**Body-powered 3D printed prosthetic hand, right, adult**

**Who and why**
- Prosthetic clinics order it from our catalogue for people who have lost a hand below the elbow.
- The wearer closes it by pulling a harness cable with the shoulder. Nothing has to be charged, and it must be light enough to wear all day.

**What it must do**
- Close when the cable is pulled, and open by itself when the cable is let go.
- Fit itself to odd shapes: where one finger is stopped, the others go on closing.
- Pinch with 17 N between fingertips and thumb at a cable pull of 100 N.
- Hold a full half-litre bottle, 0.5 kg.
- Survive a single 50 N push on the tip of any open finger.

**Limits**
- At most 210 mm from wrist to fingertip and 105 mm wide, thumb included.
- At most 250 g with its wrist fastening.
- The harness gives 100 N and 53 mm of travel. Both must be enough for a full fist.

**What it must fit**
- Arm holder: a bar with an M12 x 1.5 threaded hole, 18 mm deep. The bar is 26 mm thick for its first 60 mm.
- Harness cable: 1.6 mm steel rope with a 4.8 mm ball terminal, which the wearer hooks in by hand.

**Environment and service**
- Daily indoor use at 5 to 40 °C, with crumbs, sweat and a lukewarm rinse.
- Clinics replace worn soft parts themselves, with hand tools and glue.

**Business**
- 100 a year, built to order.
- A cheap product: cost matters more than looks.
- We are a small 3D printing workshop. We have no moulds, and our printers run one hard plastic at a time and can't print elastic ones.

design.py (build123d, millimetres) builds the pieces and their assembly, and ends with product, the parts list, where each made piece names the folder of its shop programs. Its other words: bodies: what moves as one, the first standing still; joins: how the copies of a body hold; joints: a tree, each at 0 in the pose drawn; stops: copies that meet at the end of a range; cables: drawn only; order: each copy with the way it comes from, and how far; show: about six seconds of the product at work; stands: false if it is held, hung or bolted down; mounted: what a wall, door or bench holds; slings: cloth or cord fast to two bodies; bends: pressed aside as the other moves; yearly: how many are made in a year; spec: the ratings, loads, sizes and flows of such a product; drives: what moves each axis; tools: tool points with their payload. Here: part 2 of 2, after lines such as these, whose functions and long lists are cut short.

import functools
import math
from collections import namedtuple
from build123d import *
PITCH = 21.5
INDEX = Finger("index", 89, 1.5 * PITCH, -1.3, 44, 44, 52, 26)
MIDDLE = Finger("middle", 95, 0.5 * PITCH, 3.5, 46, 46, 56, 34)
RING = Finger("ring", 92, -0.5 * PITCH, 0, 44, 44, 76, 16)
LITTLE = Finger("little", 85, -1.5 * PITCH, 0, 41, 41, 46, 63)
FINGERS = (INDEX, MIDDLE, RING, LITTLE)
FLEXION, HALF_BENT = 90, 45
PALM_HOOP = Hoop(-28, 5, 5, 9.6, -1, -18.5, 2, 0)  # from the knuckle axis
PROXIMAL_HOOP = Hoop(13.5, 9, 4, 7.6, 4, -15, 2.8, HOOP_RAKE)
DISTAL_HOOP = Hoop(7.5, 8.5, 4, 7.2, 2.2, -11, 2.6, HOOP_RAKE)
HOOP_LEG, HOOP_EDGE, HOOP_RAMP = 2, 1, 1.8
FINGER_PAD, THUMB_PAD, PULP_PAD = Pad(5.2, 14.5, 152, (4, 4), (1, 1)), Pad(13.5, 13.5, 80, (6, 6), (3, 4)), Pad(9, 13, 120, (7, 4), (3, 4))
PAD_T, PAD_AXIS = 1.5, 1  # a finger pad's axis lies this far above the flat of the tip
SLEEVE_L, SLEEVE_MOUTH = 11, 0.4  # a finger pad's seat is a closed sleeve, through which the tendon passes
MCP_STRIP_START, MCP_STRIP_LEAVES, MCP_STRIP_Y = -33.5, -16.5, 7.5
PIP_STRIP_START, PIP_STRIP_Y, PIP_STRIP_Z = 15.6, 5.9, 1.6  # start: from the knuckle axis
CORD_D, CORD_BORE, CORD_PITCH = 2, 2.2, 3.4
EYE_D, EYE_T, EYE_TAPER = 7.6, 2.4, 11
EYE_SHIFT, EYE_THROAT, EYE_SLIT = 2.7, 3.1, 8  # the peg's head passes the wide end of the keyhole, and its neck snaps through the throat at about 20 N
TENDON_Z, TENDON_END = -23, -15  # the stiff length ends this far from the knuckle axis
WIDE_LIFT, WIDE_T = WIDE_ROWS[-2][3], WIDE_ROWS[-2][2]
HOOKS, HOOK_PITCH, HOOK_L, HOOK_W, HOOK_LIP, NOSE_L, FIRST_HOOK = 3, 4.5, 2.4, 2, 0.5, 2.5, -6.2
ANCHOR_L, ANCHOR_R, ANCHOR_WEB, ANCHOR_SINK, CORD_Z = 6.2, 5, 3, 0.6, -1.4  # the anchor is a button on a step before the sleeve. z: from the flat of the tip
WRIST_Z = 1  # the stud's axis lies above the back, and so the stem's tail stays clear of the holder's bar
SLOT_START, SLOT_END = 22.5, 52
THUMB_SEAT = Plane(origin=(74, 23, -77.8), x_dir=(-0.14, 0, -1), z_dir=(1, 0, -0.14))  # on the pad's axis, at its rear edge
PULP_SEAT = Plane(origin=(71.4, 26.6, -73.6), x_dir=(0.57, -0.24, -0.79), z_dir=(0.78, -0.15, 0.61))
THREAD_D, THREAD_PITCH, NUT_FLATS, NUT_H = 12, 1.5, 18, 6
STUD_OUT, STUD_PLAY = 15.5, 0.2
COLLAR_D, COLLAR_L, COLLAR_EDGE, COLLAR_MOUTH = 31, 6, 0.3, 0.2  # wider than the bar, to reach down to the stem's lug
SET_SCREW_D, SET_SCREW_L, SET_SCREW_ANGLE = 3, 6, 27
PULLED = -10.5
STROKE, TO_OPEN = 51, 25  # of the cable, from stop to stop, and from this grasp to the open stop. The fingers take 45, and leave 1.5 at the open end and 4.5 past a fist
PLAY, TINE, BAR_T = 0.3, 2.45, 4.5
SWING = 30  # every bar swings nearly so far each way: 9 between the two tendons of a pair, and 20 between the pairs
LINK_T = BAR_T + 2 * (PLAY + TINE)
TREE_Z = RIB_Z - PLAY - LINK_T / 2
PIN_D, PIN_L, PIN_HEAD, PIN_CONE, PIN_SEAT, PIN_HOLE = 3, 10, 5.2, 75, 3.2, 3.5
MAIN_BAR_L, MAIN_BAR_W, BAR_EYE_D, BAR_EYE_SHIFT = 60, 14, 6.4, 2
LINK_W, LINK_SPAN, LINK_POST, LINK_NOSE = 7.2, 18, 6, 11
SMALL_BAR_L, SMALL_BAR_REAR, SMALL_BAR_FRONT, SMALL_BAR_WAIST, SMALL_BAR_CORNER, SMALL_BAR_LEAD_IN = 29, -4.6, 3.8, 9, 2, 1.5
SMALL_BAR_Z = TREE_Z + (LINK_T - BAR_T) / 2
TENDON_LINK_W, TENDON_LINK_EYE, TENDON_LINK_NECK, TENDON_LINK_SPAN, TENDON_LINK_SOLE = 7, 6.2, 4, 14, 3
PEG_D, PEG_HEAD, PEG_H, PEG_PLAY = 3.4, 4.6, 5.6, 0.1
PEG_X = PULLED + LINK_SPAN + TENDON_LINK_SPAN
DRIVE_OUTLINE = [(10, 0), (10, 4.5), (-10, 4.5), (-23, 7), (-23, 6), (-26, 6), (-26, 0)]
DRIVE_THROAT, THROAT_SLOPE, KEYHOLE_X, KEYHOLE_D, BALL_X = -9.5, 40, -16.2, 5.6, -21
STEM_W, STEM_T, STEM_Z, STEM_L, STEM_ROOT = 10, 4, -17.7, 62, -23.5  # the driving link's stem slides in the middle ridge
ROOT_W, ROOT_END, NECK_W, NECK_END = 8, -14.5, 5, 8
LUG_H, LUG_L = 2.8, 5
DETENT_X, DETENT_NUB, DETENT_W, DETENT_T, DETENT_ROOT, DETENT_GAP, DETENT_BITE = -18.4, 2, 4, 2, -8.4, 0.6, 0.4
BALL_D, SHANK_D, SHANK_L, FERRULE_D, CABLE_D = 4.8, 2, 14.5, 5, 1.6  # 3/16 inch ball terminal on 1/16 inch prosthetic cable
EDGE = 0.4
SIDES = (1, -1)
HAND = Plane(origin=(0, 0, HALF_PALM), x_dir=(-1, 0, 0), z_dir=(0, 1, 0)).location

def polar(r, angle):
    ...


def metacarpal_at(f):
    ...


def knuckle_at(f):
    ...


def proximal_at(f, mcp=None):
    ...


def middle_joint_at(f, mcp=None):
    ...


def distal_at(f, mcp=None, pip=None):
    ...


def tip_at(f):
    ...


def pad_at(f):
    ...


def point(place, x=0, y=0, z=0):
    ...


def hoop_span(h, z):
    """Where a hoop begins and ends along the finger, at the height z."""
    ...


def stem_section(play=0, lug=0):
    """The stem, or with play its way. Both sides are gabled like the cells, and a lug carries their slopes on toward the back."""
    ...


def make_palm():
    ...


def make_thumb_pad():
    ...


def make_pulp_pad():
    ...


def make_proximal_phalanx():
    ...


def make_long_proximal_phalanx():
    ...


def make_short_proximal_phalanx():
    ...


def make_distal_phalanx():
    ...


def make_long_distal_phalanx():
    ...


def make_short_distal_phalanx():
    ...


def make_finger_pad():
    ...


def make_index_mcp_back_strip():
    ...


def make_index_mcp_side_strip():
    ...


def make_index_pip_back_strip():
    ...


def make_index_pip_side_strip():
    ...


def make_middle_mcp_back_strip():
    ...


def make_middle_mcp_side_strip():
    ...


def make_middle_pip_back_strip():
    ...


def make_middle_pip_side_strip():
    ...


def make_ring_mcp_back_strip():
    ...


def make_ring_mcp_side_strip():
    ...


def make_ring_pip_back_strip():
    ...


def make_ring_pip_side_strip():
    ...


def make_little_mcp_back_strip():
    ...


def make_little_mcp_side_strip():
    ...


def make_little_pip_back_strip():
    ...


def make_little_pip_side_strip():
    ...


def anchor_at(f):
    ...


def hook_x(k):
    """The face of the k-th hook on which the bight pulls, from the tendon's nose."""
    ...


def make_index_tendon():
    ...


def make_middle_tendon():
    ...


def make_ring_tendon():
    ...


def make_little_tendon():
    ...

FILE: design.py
def make_tendon_anchor():
    """The tendon's far end: a button that bears on the sleeve, with two bores and a recess for the cord's bight."""
    with BuildPart() as anchor:
        with BuildSketch(Plane.XY.offset(PAD_AXIS)):
            Ellipse(ANCHOR_L, ANCHOR_R)
            Rectangle(ANCHOR_L, FINGER_PAD.r, align=Align.MIN, mode=Mode.INTERSECT)
        revolve(axis=Axis((0, 0, PAD_AXIS), (1, 0, 0)))
        split(bisect_by=Plane.XY.offset(ANCHOR_SINK), keep=Keep.BOTTOM)
        with BuildSketch(Plane.YZ.offset(ANCHOR_WEB)):
            with Locations((0, CORD_Z)):
                SlotCenterToCenter(CORD_PITCH, CORD_BORE)
        extrude(amount=ANCHOR_L, mode=Mode.SUBTRACT)
        with Locations(*[Plane((0, side * CORD_PITCH / 2, CORD_Z), z_dir=(-1, 0, 0)) for side in SIDES]):
            Hole(CORD_BORE / 2, ANCHOR_WEB)
    return anchor.part


# ---------------------------------------------------------------- whippletree

def pin_seat():
    """A hole through both tines of a fork, countersunk toward the ribs."""
    r, mouth = PIN_SEAT / 2, (PIN_HEAD + PIN_SEAT - PIN_D) / 2
    with BuildPart() as seat:
        with BuildSketch(Plane.XZ):
            Polygon((0, -LINK_T / 2), (r, -LINK_T / 2), (r, LINK_T / 2 - (mouth - r) / math.tan(math.radians(PIN_CONE / 2))), (mouth, LINK_T / 2), (mouth, 3 * LINK_T / 2), (0, 3 * LINK_T / 2), align=None)
        revolve(axis=Axis.Z)
    return seat.part


def make_driving_link():
    level, room = STEM_Z - TREE_Z, BALL_D / 2 + PLAY
    with BuildPart() as link:
        with BuildSketch():
            with BuildLine():
                Polyline(*DRIVE_OUTLINE)
                mirror(about=Plane.XZ)
            make_face()
        extrude(amount=LINK_T / 2, both=True)
        chamfer(link.edges().filter_by(Plane.XY), EDGE)
        # The fork's throat falls away to both sides, and leaves the main bar its swing
        with BuildSketch():
            with Locations((DRIVE_THROAT, 0)):
                Polygon((0, 0), polar(10, -90 - THROAT_SLOPE), (30, -10), (30, 10), polar(10, 90 + THROAT_SLOPE), align=None)
        extrude(amount=BAR_T / 2 + PLAY, both=True, mode=Mode.SUBTRACT)
        # The stem with its lug, its root on the link's tail, and the neck along the fork
        with BuildSketch(Plane.YZ.offset(STEM_ROOT)):
            with Locations((0, -TREE_Z)):
                add(stem_section())
        extrude(amount=STEM_L - STEM_ROOT)
        chamfer(link.edges().group_by(Axis.X)[-1], EDGE)
        with BuildSketch(Plane.YZ.offset(STROKE - TO_OPEN - PULLED)):
            with Locations((0, -TREE_Z)):
                add(stem_section(lug=LUG_H))
        extrude(amount=LUG_L)
        for start, end, width in ((STEM_ROOT, ROOT_END, ROOT_W), (DETENT_ROOT, NECK_END, NECK_W)):
            with Locations((start, 0, LINK_T / 2 - EDGE)):
                Box(end - start, width, level - LINK_T / 2, align=(Align.MIN, Align.CENTER, Align.MIN))
        # The main bar's pin goes in through the stem
        add(pin_seat(), mode=Mode.SUBTRACT)
        # A keyhole: the ball drops in from the palm side, and the pull draws it back into a seat under the lips of the slot
        with BuildSketch():
            with Locations((BALL_X + PLAY, 0)):
                Circle(room)
                Rectangle(KEYHOLE_X - BALL_X - PLAY, 2 * room, align=(Align.MIN, Align.CENTER))
            split(bisect_by=Plane.XZ)
        revolve(axis=Axis.X, mode=Mode.SUBTRACT)
        with Locations((KEYHOLE_X, 0, room)):
            Cylinder(KEYHOLE_D / 2, LINK_T, align=(Align.CENTER, Align.CENTER, Align.MAX), mode=Mode.SUBTRACT)
        with BuildSketch(Plane.YZ.offset(KEYHOLE_X)):
            SlotCenterPoint((0, -LINK_T), (0, 0), SHANK_D + 2 * PLAY)
        extrude(amount=-SHANK_L, mode=Mode.SUBTRACT)
        # On its way to the seat the ball rides under the lips, and over the nub of a tongue
        tip, crest = DETENT_X - DETENT_NUB / 2, BALL_D / 2 - PLAY - DETENT_BITE
        with Locations((DETENT_ROOT, 0, room - DETENT_GAP)):
            Box(DETENT_ROOT - tip + DETENT_GAP, DETENT_W + 2 * DETENT_GAP, LINK_T / 2 - room + 2 * DETENT_GAP, align=(Align.MAX, Align.CENTER, Align.MIN), mode=Mode.SUBTRACT)
        with BuildSketch(Plane.XZ):
            Polygon((DETENT_ROOT, room), (DETENT_ROOT, room + DETENT_T), (tip, room + DETENT_T), (tip, room), align=None)
        extrude(amount=DETENT_W / 2, both=True)
        with BuildSketch(Plane.XZ):
            Polygon((tip, room), (DETENT_X - EDGE / 2, crest), (DETENT_X + EDGE / 2, crest), (tip + DETENT_NUB, room), align=None)
        extrude(amount=SHANK_D / 2, both=True)
    return link.part


def make_main_bar():
    with BuildPart() as bar:
        Box(MAIN_BAR_W, MAIN_BAR_L, BAR_T)
        chamfer(bar.edges(), EDGE)
        Hole(PIN_HOLE / 2)
        # Loose pear-shaped eyes: the pull draws each pin into the narrow end
        with BuildSketch():
            for y in (PITCH, -PITCH):
                with Locations((0, y)):
                    Circle(PIN_HOLE / 2)
                with Locations((-BAR_EYE_SHIFT, y)):
                    Circle(BAR_EYE_D / 2)
        extrude(amount=BAR_T, both=True, mode=Mode.SUBTRACT)
    return bar.part


def make_connecting_link():
    with BuildPart() as link:
        with BuildSketch():
            SlotCenterPoint(((LINK_SPAN + LINK_NOSE - LINK_W / 2) / 2, 0), (0, 0), LINK_W)
        extrude(amount=LINK_T / 2, both=True)
        chamfer(link.edges().filter_by(Plane.XY), EDGE)
        # The post between the tines falls away to both sides, and leaves the small bar its swing
        with BuildSketch():
            with Locations((LINK_SPAN + LINK_POST, 0)):
                Polygon((0, 0), polar(10, 90 - SWING / 2), (-40, 10), (-40, -10), polar(10, SWING / 2 - 90), align=None)
        extrude(amount=BAR_T / 2 + PLAY, both=True, mode=Mode.SUBTRACT)
        with Locations((0, 0), (LINK_SPAN, 0)):
            add(pin_seat(), mode=Mode.SUBTRACT)
    return link.part


def make_small_bar():
    """It straddles a rib: thin in the middle for the connecting link, pocketed at both ends for the tendon links."""
    flare, room = math.tan(math.radians(SWING)), TENDON_LINK_EYE / 2 + PLAY
    with BuildPart() as bar:
        with BuildSketch() as outline:
            with Locations((SMALL_BAR_REAR, 0)):
                Rectangle(SMALL_BAR_FRONT - SMALL_BAR_REAR, SMALL_BAR_L, align=(Align.MIN, Align.CENTER))
            chamfer(outline.vertices().group_by(Axis.X)[0], SMALL_BAR_CORNER)
            chamfer(outline.vertices().group_by(Axis.X)[-1], SMALL_BAR_LEAD_IN)
        extrude(amount=LINK_T / 2, both=True)
        chamfer(bar.edges().filter_by(Plane.XY), EDGE)
        with BuildSketch(Plane.XY.offset(BAR_T - LINK_T / 2)):
            with BuildLine():
                Polyline((-6, 0), *[(x, SMALL_BAR_WAIST / 2 + abs(x) * flare) for x in (-6, 0, 6)], (6, 0))
                mirror(about=Plane.XZ)
            make_face()
        extrude(amount=LINK_T, mode=Mode.SUBTRACT)
        with BuildSketch():
            with Locations((0, PITCH / 2)):
                Circle(room)
                Polygon((0, 0), polar(room, -90 - SWING), polar(2 * room, -SWING - 20), (2 * room, 2 * room), (-room, 2 * room), (-room, 0), align=None)
            mirror(about=Plane.XZ)
        extrude(amount=BAR_T / 2, both=True, mode=Mode.SUBTRACT)
        Hole(PIN_HOLE / 2)
        with Locations((0, PITCH / 2), (0, -PITCH / 2)):
            add(pin_seat(), mode=Mode.SUBTRACT)
    return bar.part


def make_tendon_link():
    """A tongue for the small bar, cranked down to a sole that carries the peg. Behind the peg the eye has room to slide on."""
    half, seat, crank = BAR_T / 2 - PLAY, TENDON_Z - SMALL_BAR_Z + EYE_T / 2, TENDON_LINK_SPAN - EYE_D / 2 - EYE_SHIFT - 0.2
    with BuildPart() as link:
        with BuildSketch():
            Circle(TENDON_LINK_EYE / 2)
            Rectangle(TENDON_LINK_SPAN, TENDON_LINK_NECK, align=(Align.MIN, Align.CENTER))
            SlotCenterPoint((TENDON_LINK_SPAN - 2.5, 0), (TENDON_LINK_SPAN, 0), TENDON_LINK_W)
        extrude(amount=LINK_T, both=True)
        with BuildSketch(Plane.XZ):
            Polygon((-5, -half), (crank, -half), (crank, seat), (20, seat), (20, seat + TENDON_LINK_SOLE), (crank - 1, seat + TENDON_LINK_SOLE), (crank - 2.5, half), (-5, half), align=None)
        extrude(amount=TENDON_LINK_W, both=True, mode=Mode.INTERSECT)
        Hole(PIN_HOLE / 2)
        with BuildSketch(Plane.XZ) as peg:
            with Locations((TENDON_LINK_SPAN, seat)):
                under = -EYE_T - PLAY
                Polygon((0, 0), (0, -PEG_H), (PEG_HEAD / 2, -PEG_H), (PEG_HEAD / 2, under), (PEG_D / 2, under), (PEG_D / 2, 0), align=None)
            fillet(peg.vertices().group_by(Axis.Y)[0].sort_by(Axis.X)[-1], PEG_D / 2)
        revolve(axis=Axis((TENDON_LINK_SPAN, 0, 0), (0, 0, 1)))
    return link.part


def make_pivot_pin():
    r, head = PIN_D / 2, (PIN_HEAD - PIN_D) / 2 / math.tan(math.radians(PIN_CONE / 2))
    with BuildPart() as pin:
        with BuildSketch(Plane.XZ):
            Polygon((0, -PIN_L / 2), (r, -PIN_L / 2), (r, PIN_L / 2 - head), (PIN_HEAD / 2, PIN_L / 2), (0, PIN_L / 2), align=None)
        revolve(axis=Axis.Z)
    return pin.part


def make_cable_terminal():
    with BuildPart() as terminal:
        Sphere(BALL_D / 2)
        Cylinder(SHANK_D / 2, SHANK_L, align=(Align.CENTER, Align.CENTER, Align.MIN))
        with Locations((0, 0, SHANK_L)):
            Sphere(FERRULE_D / 2)
    return terminal.part


# ---------------------------------------------------------------- wrist

STUD_L = SLOT_START + NUT_H + COLLAR_L + STUD_OUT


def make_wrist_stud():
    with BuildPart() as stud:
        Cylinder(THREAD_D / 2, STUD_L, align=(Align.CENTER, Align.CENTER, Align.MAX))
        chamfer(stud.edges().filter_by(GeomType.CIRCLE), 0.6)
    return stud.part


def make_wrist_nut():
    with BuildPart() as nut:
        with BuildSketch():
            RegularPolygon(NUT_FLATS / 2, 6, major_radius=False)
        extrude(amount=NUT_H)
        with BuildSketch(Plane.XZ):
            Polygon((THREAD_D / 2, 0), (NUT_FLATS / 2, 0), (NUT_FLATS / 2 + 2, 1.2), (NUT_FLATS / 2 + 2, NUT_H - 1.2), (NUT_FLATS / 2, NUT_H), (THREAD_D / 2, NUT_H), align=None)
        revolve(axis=Axis.Z, mode=Mode.INTERSECT)
    return nut.part


def make_wrist_collar():
    with BuildPart() as collar:
        Cylinder(COLLAR_D / 2, COLLAR_L, align=(Align.CENTER, Align.CENTER, Align.MIN))
        chamfer(collar.edges().filter_by(GeomType.CIRCLE), COLLAR_EDGE)
        with Locations(Plane.XY.offset(COLLAR_L), Plane.YX):
            CounterSinkHole(THREAD_D / 2, THREAD_D / 2 + COLLAR_MOUTH, counter_sink_angle=90)
        with Locations(Plane((COLLAR_D / 2, 0, COLLAR_L / 2), z_dir=(1, 0, 0))):
            Hole(SET_SCREW_D / 2, COLLAR_D / 2)
    return collar.part


def make_set_screw():
    with BuildPart() as screw:
        Cylinder(SET_SCREW_D / 2, SET_SCREW_L, align=(Align.CENTER, Align.CENTER, Align.MAX))
        chamfer(screw.edges().filter_by(GeomType.CIRCLE).sort_by(Axis.Z)[0], 0.5)
        with BuildSketch():
            RegularPolygon(0.75, 6, major_radius=False)
        extrude(amount=-2, mode=Mode.SUBTRACT)
    return screw.part


# ---------------------------------------------------------------- assembly

TREE = HAND * Pos(PULLED, 0, TREE_Z)
WRIST = HAND * Plane((0, 0, WRIST_Z), x_dir=(0, 0, 1), z_dir=(1, 0, 0)).location
COLLAR = WRIST * Pos(0, 0, -COLLAR_L) * Rot(0, 0, SET_SCREW_ANGLE - 90)
EYES = HAND * Pos(PEG_X, 0, TENDON_Z)
SMALL_BARS = HAND * Pos(PULLED + LINK_SPAN, 0, SMALL_BAR_Z)

if __name__ == "__main__":
    proximal, distal, pad, anchor = make_proximal_phalanx(), make_distal_phalanx(), make_finger_pad(), make_tendon_anchor()
    connecting_link, small_bar, tendon_link, pin = make_connecting_link(), make_small_bar(), make_tendon_link(), make_pivot_pin()
    knuckle_pair = lambda f, band: [HAND * knuckle_at(f) * Pos(0, side * MCP_STRIP_Y) * band for side in SIDES]
    middle_pair = lambda f, band: [HAND * middle_joint_at(f) * Pos(0, side * PIP_STRIP_Y) * band for side in SIDES]
    assembly = Compound(children=[
        HAND * make_palm(),  # Palm-1
        HAND * THUMB_SEAT.location * make_thumb_pad(),  # Thumb pad-1

        HAND * PULP_SEAT.location * make_pulp_pad(),  # Pulp pad-1
        *[HAND * proximal_at(f) * proximal for f in (INDEX, RING)],  # Proximal phalanx
        HAND * proximal_at(MIDDLE) * make_long_proximal_phalanx(),  # Long proximal phalanx-1
        HAND * proximal_at(LITTLE) * make_short_proximal_phalanx(),  # Short proximal phalanx-1
        *[HAND * distal_at(f) * distal for f in (INDEX, RING)],  # Distal phalanx
        HAND * distal_at(MIDDLE) * make_long_distal_phalanx(),  # Long distal phalanx-1
        HAND * distal_at(LITTLE) * make_short_distal_phalanx(),  # Short distal phalanx-1
        *[HAND * pad_at(f) * pad for f in FINGERS],  # Finger pad
        *[HAND * anchor_at(f) * anchor for f in FINGERS],  # Tendon anchor
        HAND * knuckle_at(INDEX) * make_index_mcp_back_strip(),  # Index MCP back strip-1
        *knuckle_pair(INDEX, make_index_mcp_side_strip()),  # Index MCP side strip
        HAND * middle_joint_at(INDEX) * make_index_pip_back_strip(),  # Index PIP back strip-1
        *middle_pair(INDEX, make_index_pip_side_strip()),  # Index PIP side strip
        EYES * Pos(0, INDEX.y) * make_index_tendon(),  # Index tendon-1
        HAND * knuckle_at(MIDDLE) * make_middle_mcp_back_strip(),  # Middle MCP back strip-1
        *knuckle_pair(MIDDLE, make_middle_mcp_side_strip()),  # Middle MCP side strip
        HAND * middle_joint_at(MIDDLE) * make_middle_pip_back_strip(),  # Middle PIP back strip-1
        *middle_pair(MIDDLE, make_middle_pip_side_strip()),  # Middle PIP side strip
        EYES * Pos(0, MIDDLE.y) * make_middle_tendon(),  # Middle tendon-1
        HAND * knuckle_at(RING) * make_ring_mcp_back_strip(),  # Ring MCP back strip-1
        *knuckle_pair(RING, make_ring_mcp_side_strip()),  # Ring MCP side strip
        HAND * middle_joint_at(RING) * make_ring_pip_back_strip(),  # Ring PIP back strip-1
        *middle_pair(RING, make_ring_pip_side_strip()),  # Ring PIP side strip
        EYES * Pos(0, RING.y) * make_ring_tendon(),  # Ring tendon-1
        HAND * knuckle_at(LITTLE) * make_little_mcp_back_strip(),  # Little MCP back strip-1
        *knuckle_pair(LITTLE, make_little_mcp_side_strip()),  # Little MCP side strip
        HAND * middle_joint_at(LITTLE) * make_little_pip_back_strip(),  # Little PIP back strip-1
        *middle_pair(LITTLE, make_little_pip_side_strip()),  # Little PIP side strip
        EYES * Pos(0, LITTLE.y) * make_little_tendon(),  # Little tendon-1
        TREE * make_driving_link(),  # Driving link-1
        TREE * make_main_bar(),  # Main bar-1
        *[TREE * Pos(0, side * PITCH) * connecting_link for side in SIDES],  # Connecting link
        *[SMALL_BARS * Pos(0, side * PITCH) * small_bar for side in SIDES],  # Small bar
        *[SMALL_BARS * Pos(0, f.y) * tendon_link for f in FINGERS],  # Tendon link
        *[TREE * Pos(x, y) * pin for x, y in ((0, 0), (0, PITCH), (0, -PITCH), (LINK_SPAN, PITCH), (LINK_SPAN, -PITCH))],  # Pivot pin
        *[SMALL_BARS * Pos(0, f.y) * pin for f in FINGERS],  # Pivot pin
        TREE * Pos(BALL_X, 0, 0) * Rot(0, -90, 0) * make_cable_terminal(),  # Cable terminal-1
        WRIST * Pos(0, 0, SLOT_START) * make_wrist_nut(),  # Wrist nut-1
        WRIST * Pos(0, 0, SLOT_START + NUT_H) * make_wrist_stud(),  # Wrist stud-1
        COLLAR * make_wrist_collar(),  # Wrist collar-1
        COLLAR * Pos(THREAD_D / 2 + SET_SCREW_L, 0, COLLAR_L / 2) * Rot(0, 90, 0) * make_set_screw(),  # Set screw-1
    ])


# ---------------------------------------------------------------- product

WHITE, BLUE, BLACK = "#f1eedd plastic", "#1a18b4 plastic", "black plastic"
THROUGH, TO_WRIST, TO_FINGERS = [0, 1, 0], [1, 0, 0], [-1, 0, 0]
PHALANGES = {INDEX: ("Proximal phalanx-1", "Distal phalanx-1"), MIDDLE: ("Long proximal phalanx-1", "Long distal phalanx-1"),
             RING: ("Proximal phalanx-2", "Distal phalanx-2"), LITTLE: ("Short proximal phalanx-1", "Short distal phalanx-1")}


def made(name, material, finish, **more):
    return {name: {"folder": name.lower().replace(" ", "_"), "material": material, "finish": finish, **more}}


def spot(place, x=0, y=0, z=0):
    return [round(v, 3) for v in point(HAND * place, x, y, z)]


def way(place, x=0, y=0, z=0):
    return [round(v, 4) for v in point(HAND * place, x, y, z) - point(HAND * place)]


def bearing(place, hoop):
    """Where the cord bears inside a hoop."""
    inside = hoop.apex + hoop.wall
    return place * Pos(sum(hoop_span(hoop, inside)) / 2, 0, inside + CORD_D / 2)


def strips(f, joint):
    return [f"{f.name.title()} {joint} {kind}" for kind in ("back strip-1", "side strip-1", "side strip-2")]


def pivot(name, on, x, y):
    """A loose pivot of the whippletree."""
    return {"name": name, "type": "hinge", "on": on, "moves": name, "at": spot(Pos(PULLED + x, y, TREE_Z)), "axis": THROUGH, "slack": True}


def put(copies, source, travel):
    return {"put": copies, "from": source, "travel": travel}


def pins(*numbers):
    return put([f"Pivot pin-{n}" for n in numbers], THROUGH, 18)


pieces = {}
for name in ("Palm", "Proximal phalanx", "Long proximal phalanx", "Short proximal phalanx", "Distal phalanx", "Long distal phalanx", "Short distal phalanx",
             "Main bar", "Connecting link", "Small bar", "Tendon link"):
    pieces |= made(name, "PLA", WHITE)
pieces |= made("Driving link", "PA12", WHITE) | made("Tendon anchor", "PA12", BLACK)
pieces |= made("Finger pad", "rubber", BLUE) | made("Thumb pad", "rubber", BLUE) | made("Pulp pad", "rubber", BLUE)
for f in FINGERS:
    pieces |= made(f"{f.name.title()} tendon", "PA12", BLACK, flexible=True)  # half round, 1.5 thick on average; its eye and its wide end are stiff
    for kind in ("MCP back", "MCP side", "PIP back", "PIP side"):
        pieces |= made(f"{f.name.title()} {kind} strip", "rubber", BLUE)
pieces |= made("Wrist collar", "aluminium 6061-T6", "aluminium", threads=[
    {"male": False, "d": THREAD_D, "pitch": THREAD_PITCH, "from": [0, 0, 0], "to": [0, 0, COLLAR_L]},
    {"male": False, "d": SET_SCREW_D, "pitch": 0.5, "from": [COLLAR_D / 2, 0, COLLAR_L / 2], "to": [THREAD_D / 2, 0, COLLAR_L / 2]}])
pieces |= {
    "Wrist nut": {"bought": "ISO4035 M12x1.5"},
    "Wrist stud": {"bought": "threaded stud DIN 976 M12x1.5 x 50", "material": "mild steel S235", "finish": "zinc steel", "grams": 37.5,
                   "threads": [{"male": True, "d": THREAD_D, "pitch": THREAD_PITCH, "from": [0, 0, 0], "to": [0, 0, -STUD_L]}]},
    "Set screw": {"bought": "ISO4026 M3x6"},
    "Pivot pin": {"bought": "countersunk rivet DIN 661 3 x 10, AlMg3", "material": "aluminium 5052-H32", "finish": "#f1eedd paint", "grams": 0.22},  # its ends are skimmed with the white epoxy
    "Cable terminal": {"bought": "prosthetic ball terminal 3/16 inch, swaged on 1/16 inch cable", "material": "stainless steel 304", "finish": "stainless steel", "grams": 1.3},
}

# The path of the force: cable, driving link, main bar, two links, two small bars, four pegs, four tendons, the fingertips.
# The middle joints bend first, to between 18 and 56 degrees, and wait there while the knuckles close: 15 to 26 N and 30 mm on the cable bring the pads together.
# Index and middle finger land on the thumb pad, each 20 degrees off its crown, which rubber on rubber holds. After friction, 100 N gives about 5.5 N on each.
# After their own friction, the strips draw the cable back with more than 4 N, even from a fist
STRAIGHT = {f"{f.name} {joint}": -getattr(f, joint) for f in FINGERS for joint in ("mcp", "pip")}
bodies = {"palm": ["Palm-1"], "driving link": ["Driving link-1", "Pivot pin-1", "Cable terminal-1"], "main bar": ["Main bar-1"]}
joins = [["Thumb pad-1", "Palm-1", "glue"], ["Pulp pad-1", "Palm-1", "glue"], ["Pivot pin-1", "Driving link-1", "glue"], ["Cable terminal-1", "Driving link-1", "snap"],
         ["Wrist stud-1", "Wrist nut-1", "glue"]]  # thread-locker
joints = [{"name": "pull", "type": "slide", "on": "palm", "moves": "driving link", "at": spot(Pos(PULLED, 0, STEM_Z)), "axis": TO_WRIST, "range": [-TO_OPEN, STROKE - TO_OPEN],
           "after": STRAIGHT, "holds_by": "hand"}, pivot("main bar", "driving link", 0, 0)]
stops = [{"joint": "pull", "at": -TO_OPEN, "between": ["Driving link-1", "Palm-1"]}, {"joint": "pull", "at": STROKE - TO_OPEN, "between": ["Driving link-1", "Wrist collar-1"]}]
slings, bends = [], []
for n, (pair, side) in enumerate(zip(("radial", "ulnar"), SIDES), 1):
    bodies[f"{pair} link"] = [f"Connecting link-{n}", f"Pivot pin-{n + 1}", f"Pivot pin-{n + 3}"]
    bodies[f"{pair} bar"] = [f"Small bar-{n}", f"Pivot pin-{2 * n + 4}", f"Pivot pin-{2 * n + 5}"]
    joins += [[pin, bodies[body][0], "glue"] for body in (f"{pair} link", f"{pair} bar") for pin in bodies[body][1:]]
    joints += [pivot(f"{pair} link", "main bar", 0, side * PITCH), pivot(f"{pair} bar", f"{pair} link", LINK_SPAN, side * PITCH)]

# No supply, motor, board or sensor: the only cables are the wearer's pull cable (100 N) and the two strands of each tendon's cord (25 N a tendon)
terminal = Pos(PULLED + BALL_X - SHANK_L, 0, TREE_Z)
cables = [{"d": CABLE_D, "finish": "stainless steel", "through": [["driving link", spot(terminal), TO_WRIST], ["driving link", spot(terminal, -25), TO_WRIST]]}]
for n, f in enumerate(FINGERS, 1):
    (first, second), rod = PHALANGES[f], f"{f.name.title()} tendon-1"
    peg, proximal, distal = (f"{f.name} {part}" for part in ("peg", "proximal", "distal"))
    bodies["palm"] += strips(f, "MCP")
    bodies |= {peg: [f"Tendon link-{n}", rod], proximal: [first, *strips(f, "PIP")], distal: [second, f"Finger pad-{n}", f"Tendon anchor-{n}"]}
    joins += [[rod, f"Tendon link-{n}", "snap"], [f"Finger pad-{n}", second, "glue"]]
    joins += [[f"Tendon anchor-{n}", second, "glue"]]  # the sleeve takes the pull; the glue only keeps the anchor on its step while the cord is slack
    bends += [[rod, "Palm-1"]]
    joints += [pivot(peg, "radial bar" if f.y > 0 else "ulnar bar", LINK_SPAN, f.y)]
    for joint, angle, place, near, far, hosts in (("MCP", f.mcp, knuckle_at(f), "palm", proximal, ("Palm-1", first)), ("PIP", f.pip, middle_joint_at(f), proximal, distal, (first, second))):
        name, ends, (back, *flanks) = f"{f.name} {joint.lower()}", [-angle, FLEXION - angle], strips(f, joint)
        joins += [[band, host, "glue"] for band in strips(f, joint) for host in hosts]
        joints += [{"name": name, "type": "hinge", "on": near, "moves": far, "at": spot(place), "axis": way(place, y=1), "range": ends, "flexes": back}]
        stops += [{"joint": name, "at": end, "between": list(hosts)} for end in ends]
        slings += [[band, near, far] for band in flanks]
    nose, sleeve = Pos(f.x + TENDON_END, f.y, TENDON_Z + WIDE_LIFT + PEG_PLAY), tip_at(f) * Pos(0, 0, CORD_Z)
    for side in SIDES:
        bore, lay = side * CORD_PITCH / 2, side * CORD_D / 2
        cables += [{"d": CORD_D, "finish": BLACK, "through": [
            *[[peg, spot(nose, x, y), TO_FINGERS] for x, y in ((hook_x(1) - CORD_D / 2, side * (HOOK_W + CORD_BORE) / 2), (FIRST_HOOK, side * (HOOK_W + CORD_BORE) / 2), (0, bore))],
            *[[body, spot(bearing(place, hoop), 0, lay, PLAY), way(place, 1)] for body, place, hoop in ((proximal, proximal_at(f), PROXIMAL_HOOP), (distal, distal_at(f), DISTAL_HOOP))],
            *[[distal, spot(sleeve, x, bore), way(sleeve, 1)] for x in (0, SLEEVE_L + ANCHOR_WEB + CORD_D / 2)]]}]
# Bent, index and middle finger end on the thumb pad, in the pinch. Their knuckles run furthest with the fingers straight
for f in (INDEX, MIDDLE):
    next(joint for joint in joints if joint["name"] == f"{f.name} mcp")["after"] = {f"{f.name} pip": -f.pip}

order = [{"put": ["Palm-1"]}, put(["Thumb pad-1"], way(THUMB_SEAT.location, z=1), 12), put(["Pulp pad-1"], way(PULP_SEAT.location, z=1), 12),
         {"group": "whippletree", "steps": [
             {"put": ["Main bar-1"]}, put(["Driving link-1"], TO_WRIST, 70), pins(1),
             {"group": "radial bar", "steps": [{"put": ["Small bar-1"]}, put(["Tendon link-1", "Tendon link-2"], TO_FINGERS, 12), pins(6, 7), put(["Connecting link-1"], TO_FINGERS, 30), pins(4)]},
             {"group": "ulnar bar", "steps": [{"put": ["Small bar-2"]}, put(["Tendon link-3", "Tendon link-4"], TO_FINGERS, 12), pins(8, 9), put(["Connecting link-2"], TO_FINGERS, 30), pins(5)]},
             put(["@radial bar"], TO_FINGERS, 15), put(["@ulnar bar"], TO_FINGERS, 15), pins(2, 3),
             {"put": [f"{f.name.title()} tendon-1" for f in FINGERS], "path": [[EYE_SHIFT, 0, 0], [0, -10, 0]]}]},
         put(["@whippletree"], TO_WRIST, 85), put(["Wrist nut-1"], THROUGH, 25),
         put(["Wrist stud-1"], TO_WRIST, 35), put(["Wrist collar-1"], TO_WRIST, 70), put(["Set screw-1"], way(HAND.inverse() * COLLAR, 1), 12)]
# The strips' ends are glued into their wells while slack. When the glue has cured, the phalanx is drawn out and let onto its head, which stretches them.
# Its stirrup passes the crest only half bent or more; nearer to straight, it is locked on
for n, f in enumerate(FINGERS, 1):
    first, second = PHALANGES[f]
    hooked = {"turn": {"at": spot(middle_joint_at(f)), "axis": way(middle_joint_at(f), y=1), "angle": HALF_BENT - f.pip}} if f.pip < HALF_BENT else {}
    order += [put([first], way(proximal_at(f), 1), 12), {"put": strips(f, "MCP"), "in_place": "threaded"},
              put([second], way(distal_at(f, pip=max(f.pip, HALF_BENT)), 1), 12) | hooked, {"put": strips(f, "PIP"), "in_place": "threaded"},
              put([f"Tendon anchor-{n}"], way(tip_at(f), 1), 10), put([f"Finger pad-{n}"], way(pad_at(f), z=1), 8)]
order += [{"put": ["Cable terminal-1"], "path": [[BALL_X - KEYHOLE_X, 0, 0], [0, -10, 0]]}]


def crown_edges(place, hoop):
    """The centres of the two round edges of a hoop's crown."""
    z = hoop.apex + hoop.wall - HOOP_EDGE
    return [point(place, x + inward * HOOP_EDGE, 0, z) for x, inward in zip(hoop_span(hoop, z), SIDES)]


def tendon_run(f, mcp, pip):
    """The length of tendon between a finger's first hoop and its last, taut round the edges of their crowns."""
    edges = crown_edges(metacarpal_at(f), PALM_HOOP) + crown_edges(proximal_at(f, mcp), PROXIMAL_HOOP) + crown_edges(distal_at(f, mcp, pip), DISTAL_HOOP)
    return sum((b - a).length for a, b in zip(edges, edges[1:])) + (HOOP_EDGE + CORD_D / 2) * math.radians(mcp + pip)


def grasp(*angles):
    """Every joint's value with the four fingers bent to these angles. The bars rock to even out the tendons, and the links splay to keep the small bars on their ribs."""
    values, drawn = {}, []
    for f, (mcp, pip) in zip(FINGERS, angles):
        values |= {f"{f.name} mcp": mcp - f.mcp, f"{f.name} pip": pip - f.pip}
        drawn.append(tendon_run(f, f.mcp, f.pip) - tendon_run(f, mcp, pip))
    a, b, c, d = drawn
    main, radial, ulnar = (math.degrees(math.asin(lead / PITCH)) for lead in ((a + b - c - d) / 4, a - b, c - d))
    splay = math.degrees(math.asin((PITCH - polar(PITCH, main)[0]) / LINK_SPAN))
    values |= {"pull": sum(drawn) / 4, "main bar": main, "radial link": splay - main, "ulnar link": -splay - main, "radial bar": radial - splay, "ulnar bar": ulnar + splay,
               "index peg": -radial, "middle peg": -radial, "ring peg": -ulnar, "little peg": -ulnar}
    return {name: round(value, 1) for name, value in values.items()}


OPEN, CURLED, TRIPOD = grasp(*[(0, 0)] * 4), grasp(*[(2, 32)] * 4), grasp(*[(f.mcp, f.pip) for f in FINGERS])
PINCH, FIRM = grasp((71.2, 36), (75.7, 36), (73, 36), (73, 33)), grasp((71.2, 36), (75.7, 36), (90, 88), (90, 88))
WRAPPED = grasp((25, 40), (50, 45), (70, 45), (82, 58))
show = [{"move": move, "seconds": seconds} for move, seconds in ((OPEN, 0.8), (CURLED, 0.3), (PINCH, 0.9), (FIRM, 0.6), (CURLED, 0.9), (WRAPPED, 0.9), (OPEN, 0.9), (TRIPOD, 0.9))]

product = {
    "name": "Body-powered printed prosthetic hand", "yearly": 100,
    "pieces": pieces, "bodies": bodies, "joins": joins, "joints": joints, "stops": stops, "slings": slings, "bends": bends, "cables": cables, "order": order, "show": show,
    "drives": [], "tools": [{"on": "Palm-1", "at": spot(Pos(95, 15, -60)), "payload_kg": 0.5}],
    "stands": False, "mounted": ["Wrist stud-1"],
    "spec": {"grams": 156,
             "mates": [["Wrist stud-1", "M12x1.5"]],
             "loads": [{"joint": "pull", "newtons": 100},
                       {"on": "Thumb pad-1", "newtons": 17, "way": way(THUMB_SEAT.location, z=-1), "at": spot(THUMB_SEAT.location, THUMB_PAD.length / 2, 0, THUMB_PAD.r + PAD_T)},
                       # A push on the tip of the longest finger
                       {"on": "Finger pad-2", "newtons": 50, "way": way(pad_at(MIDDLE), z=-1), "at": spot(pad_at(MIDDLE), FINGER_PAD.length, 0, FINGER_PAD.r + PAD_T)}]},
}
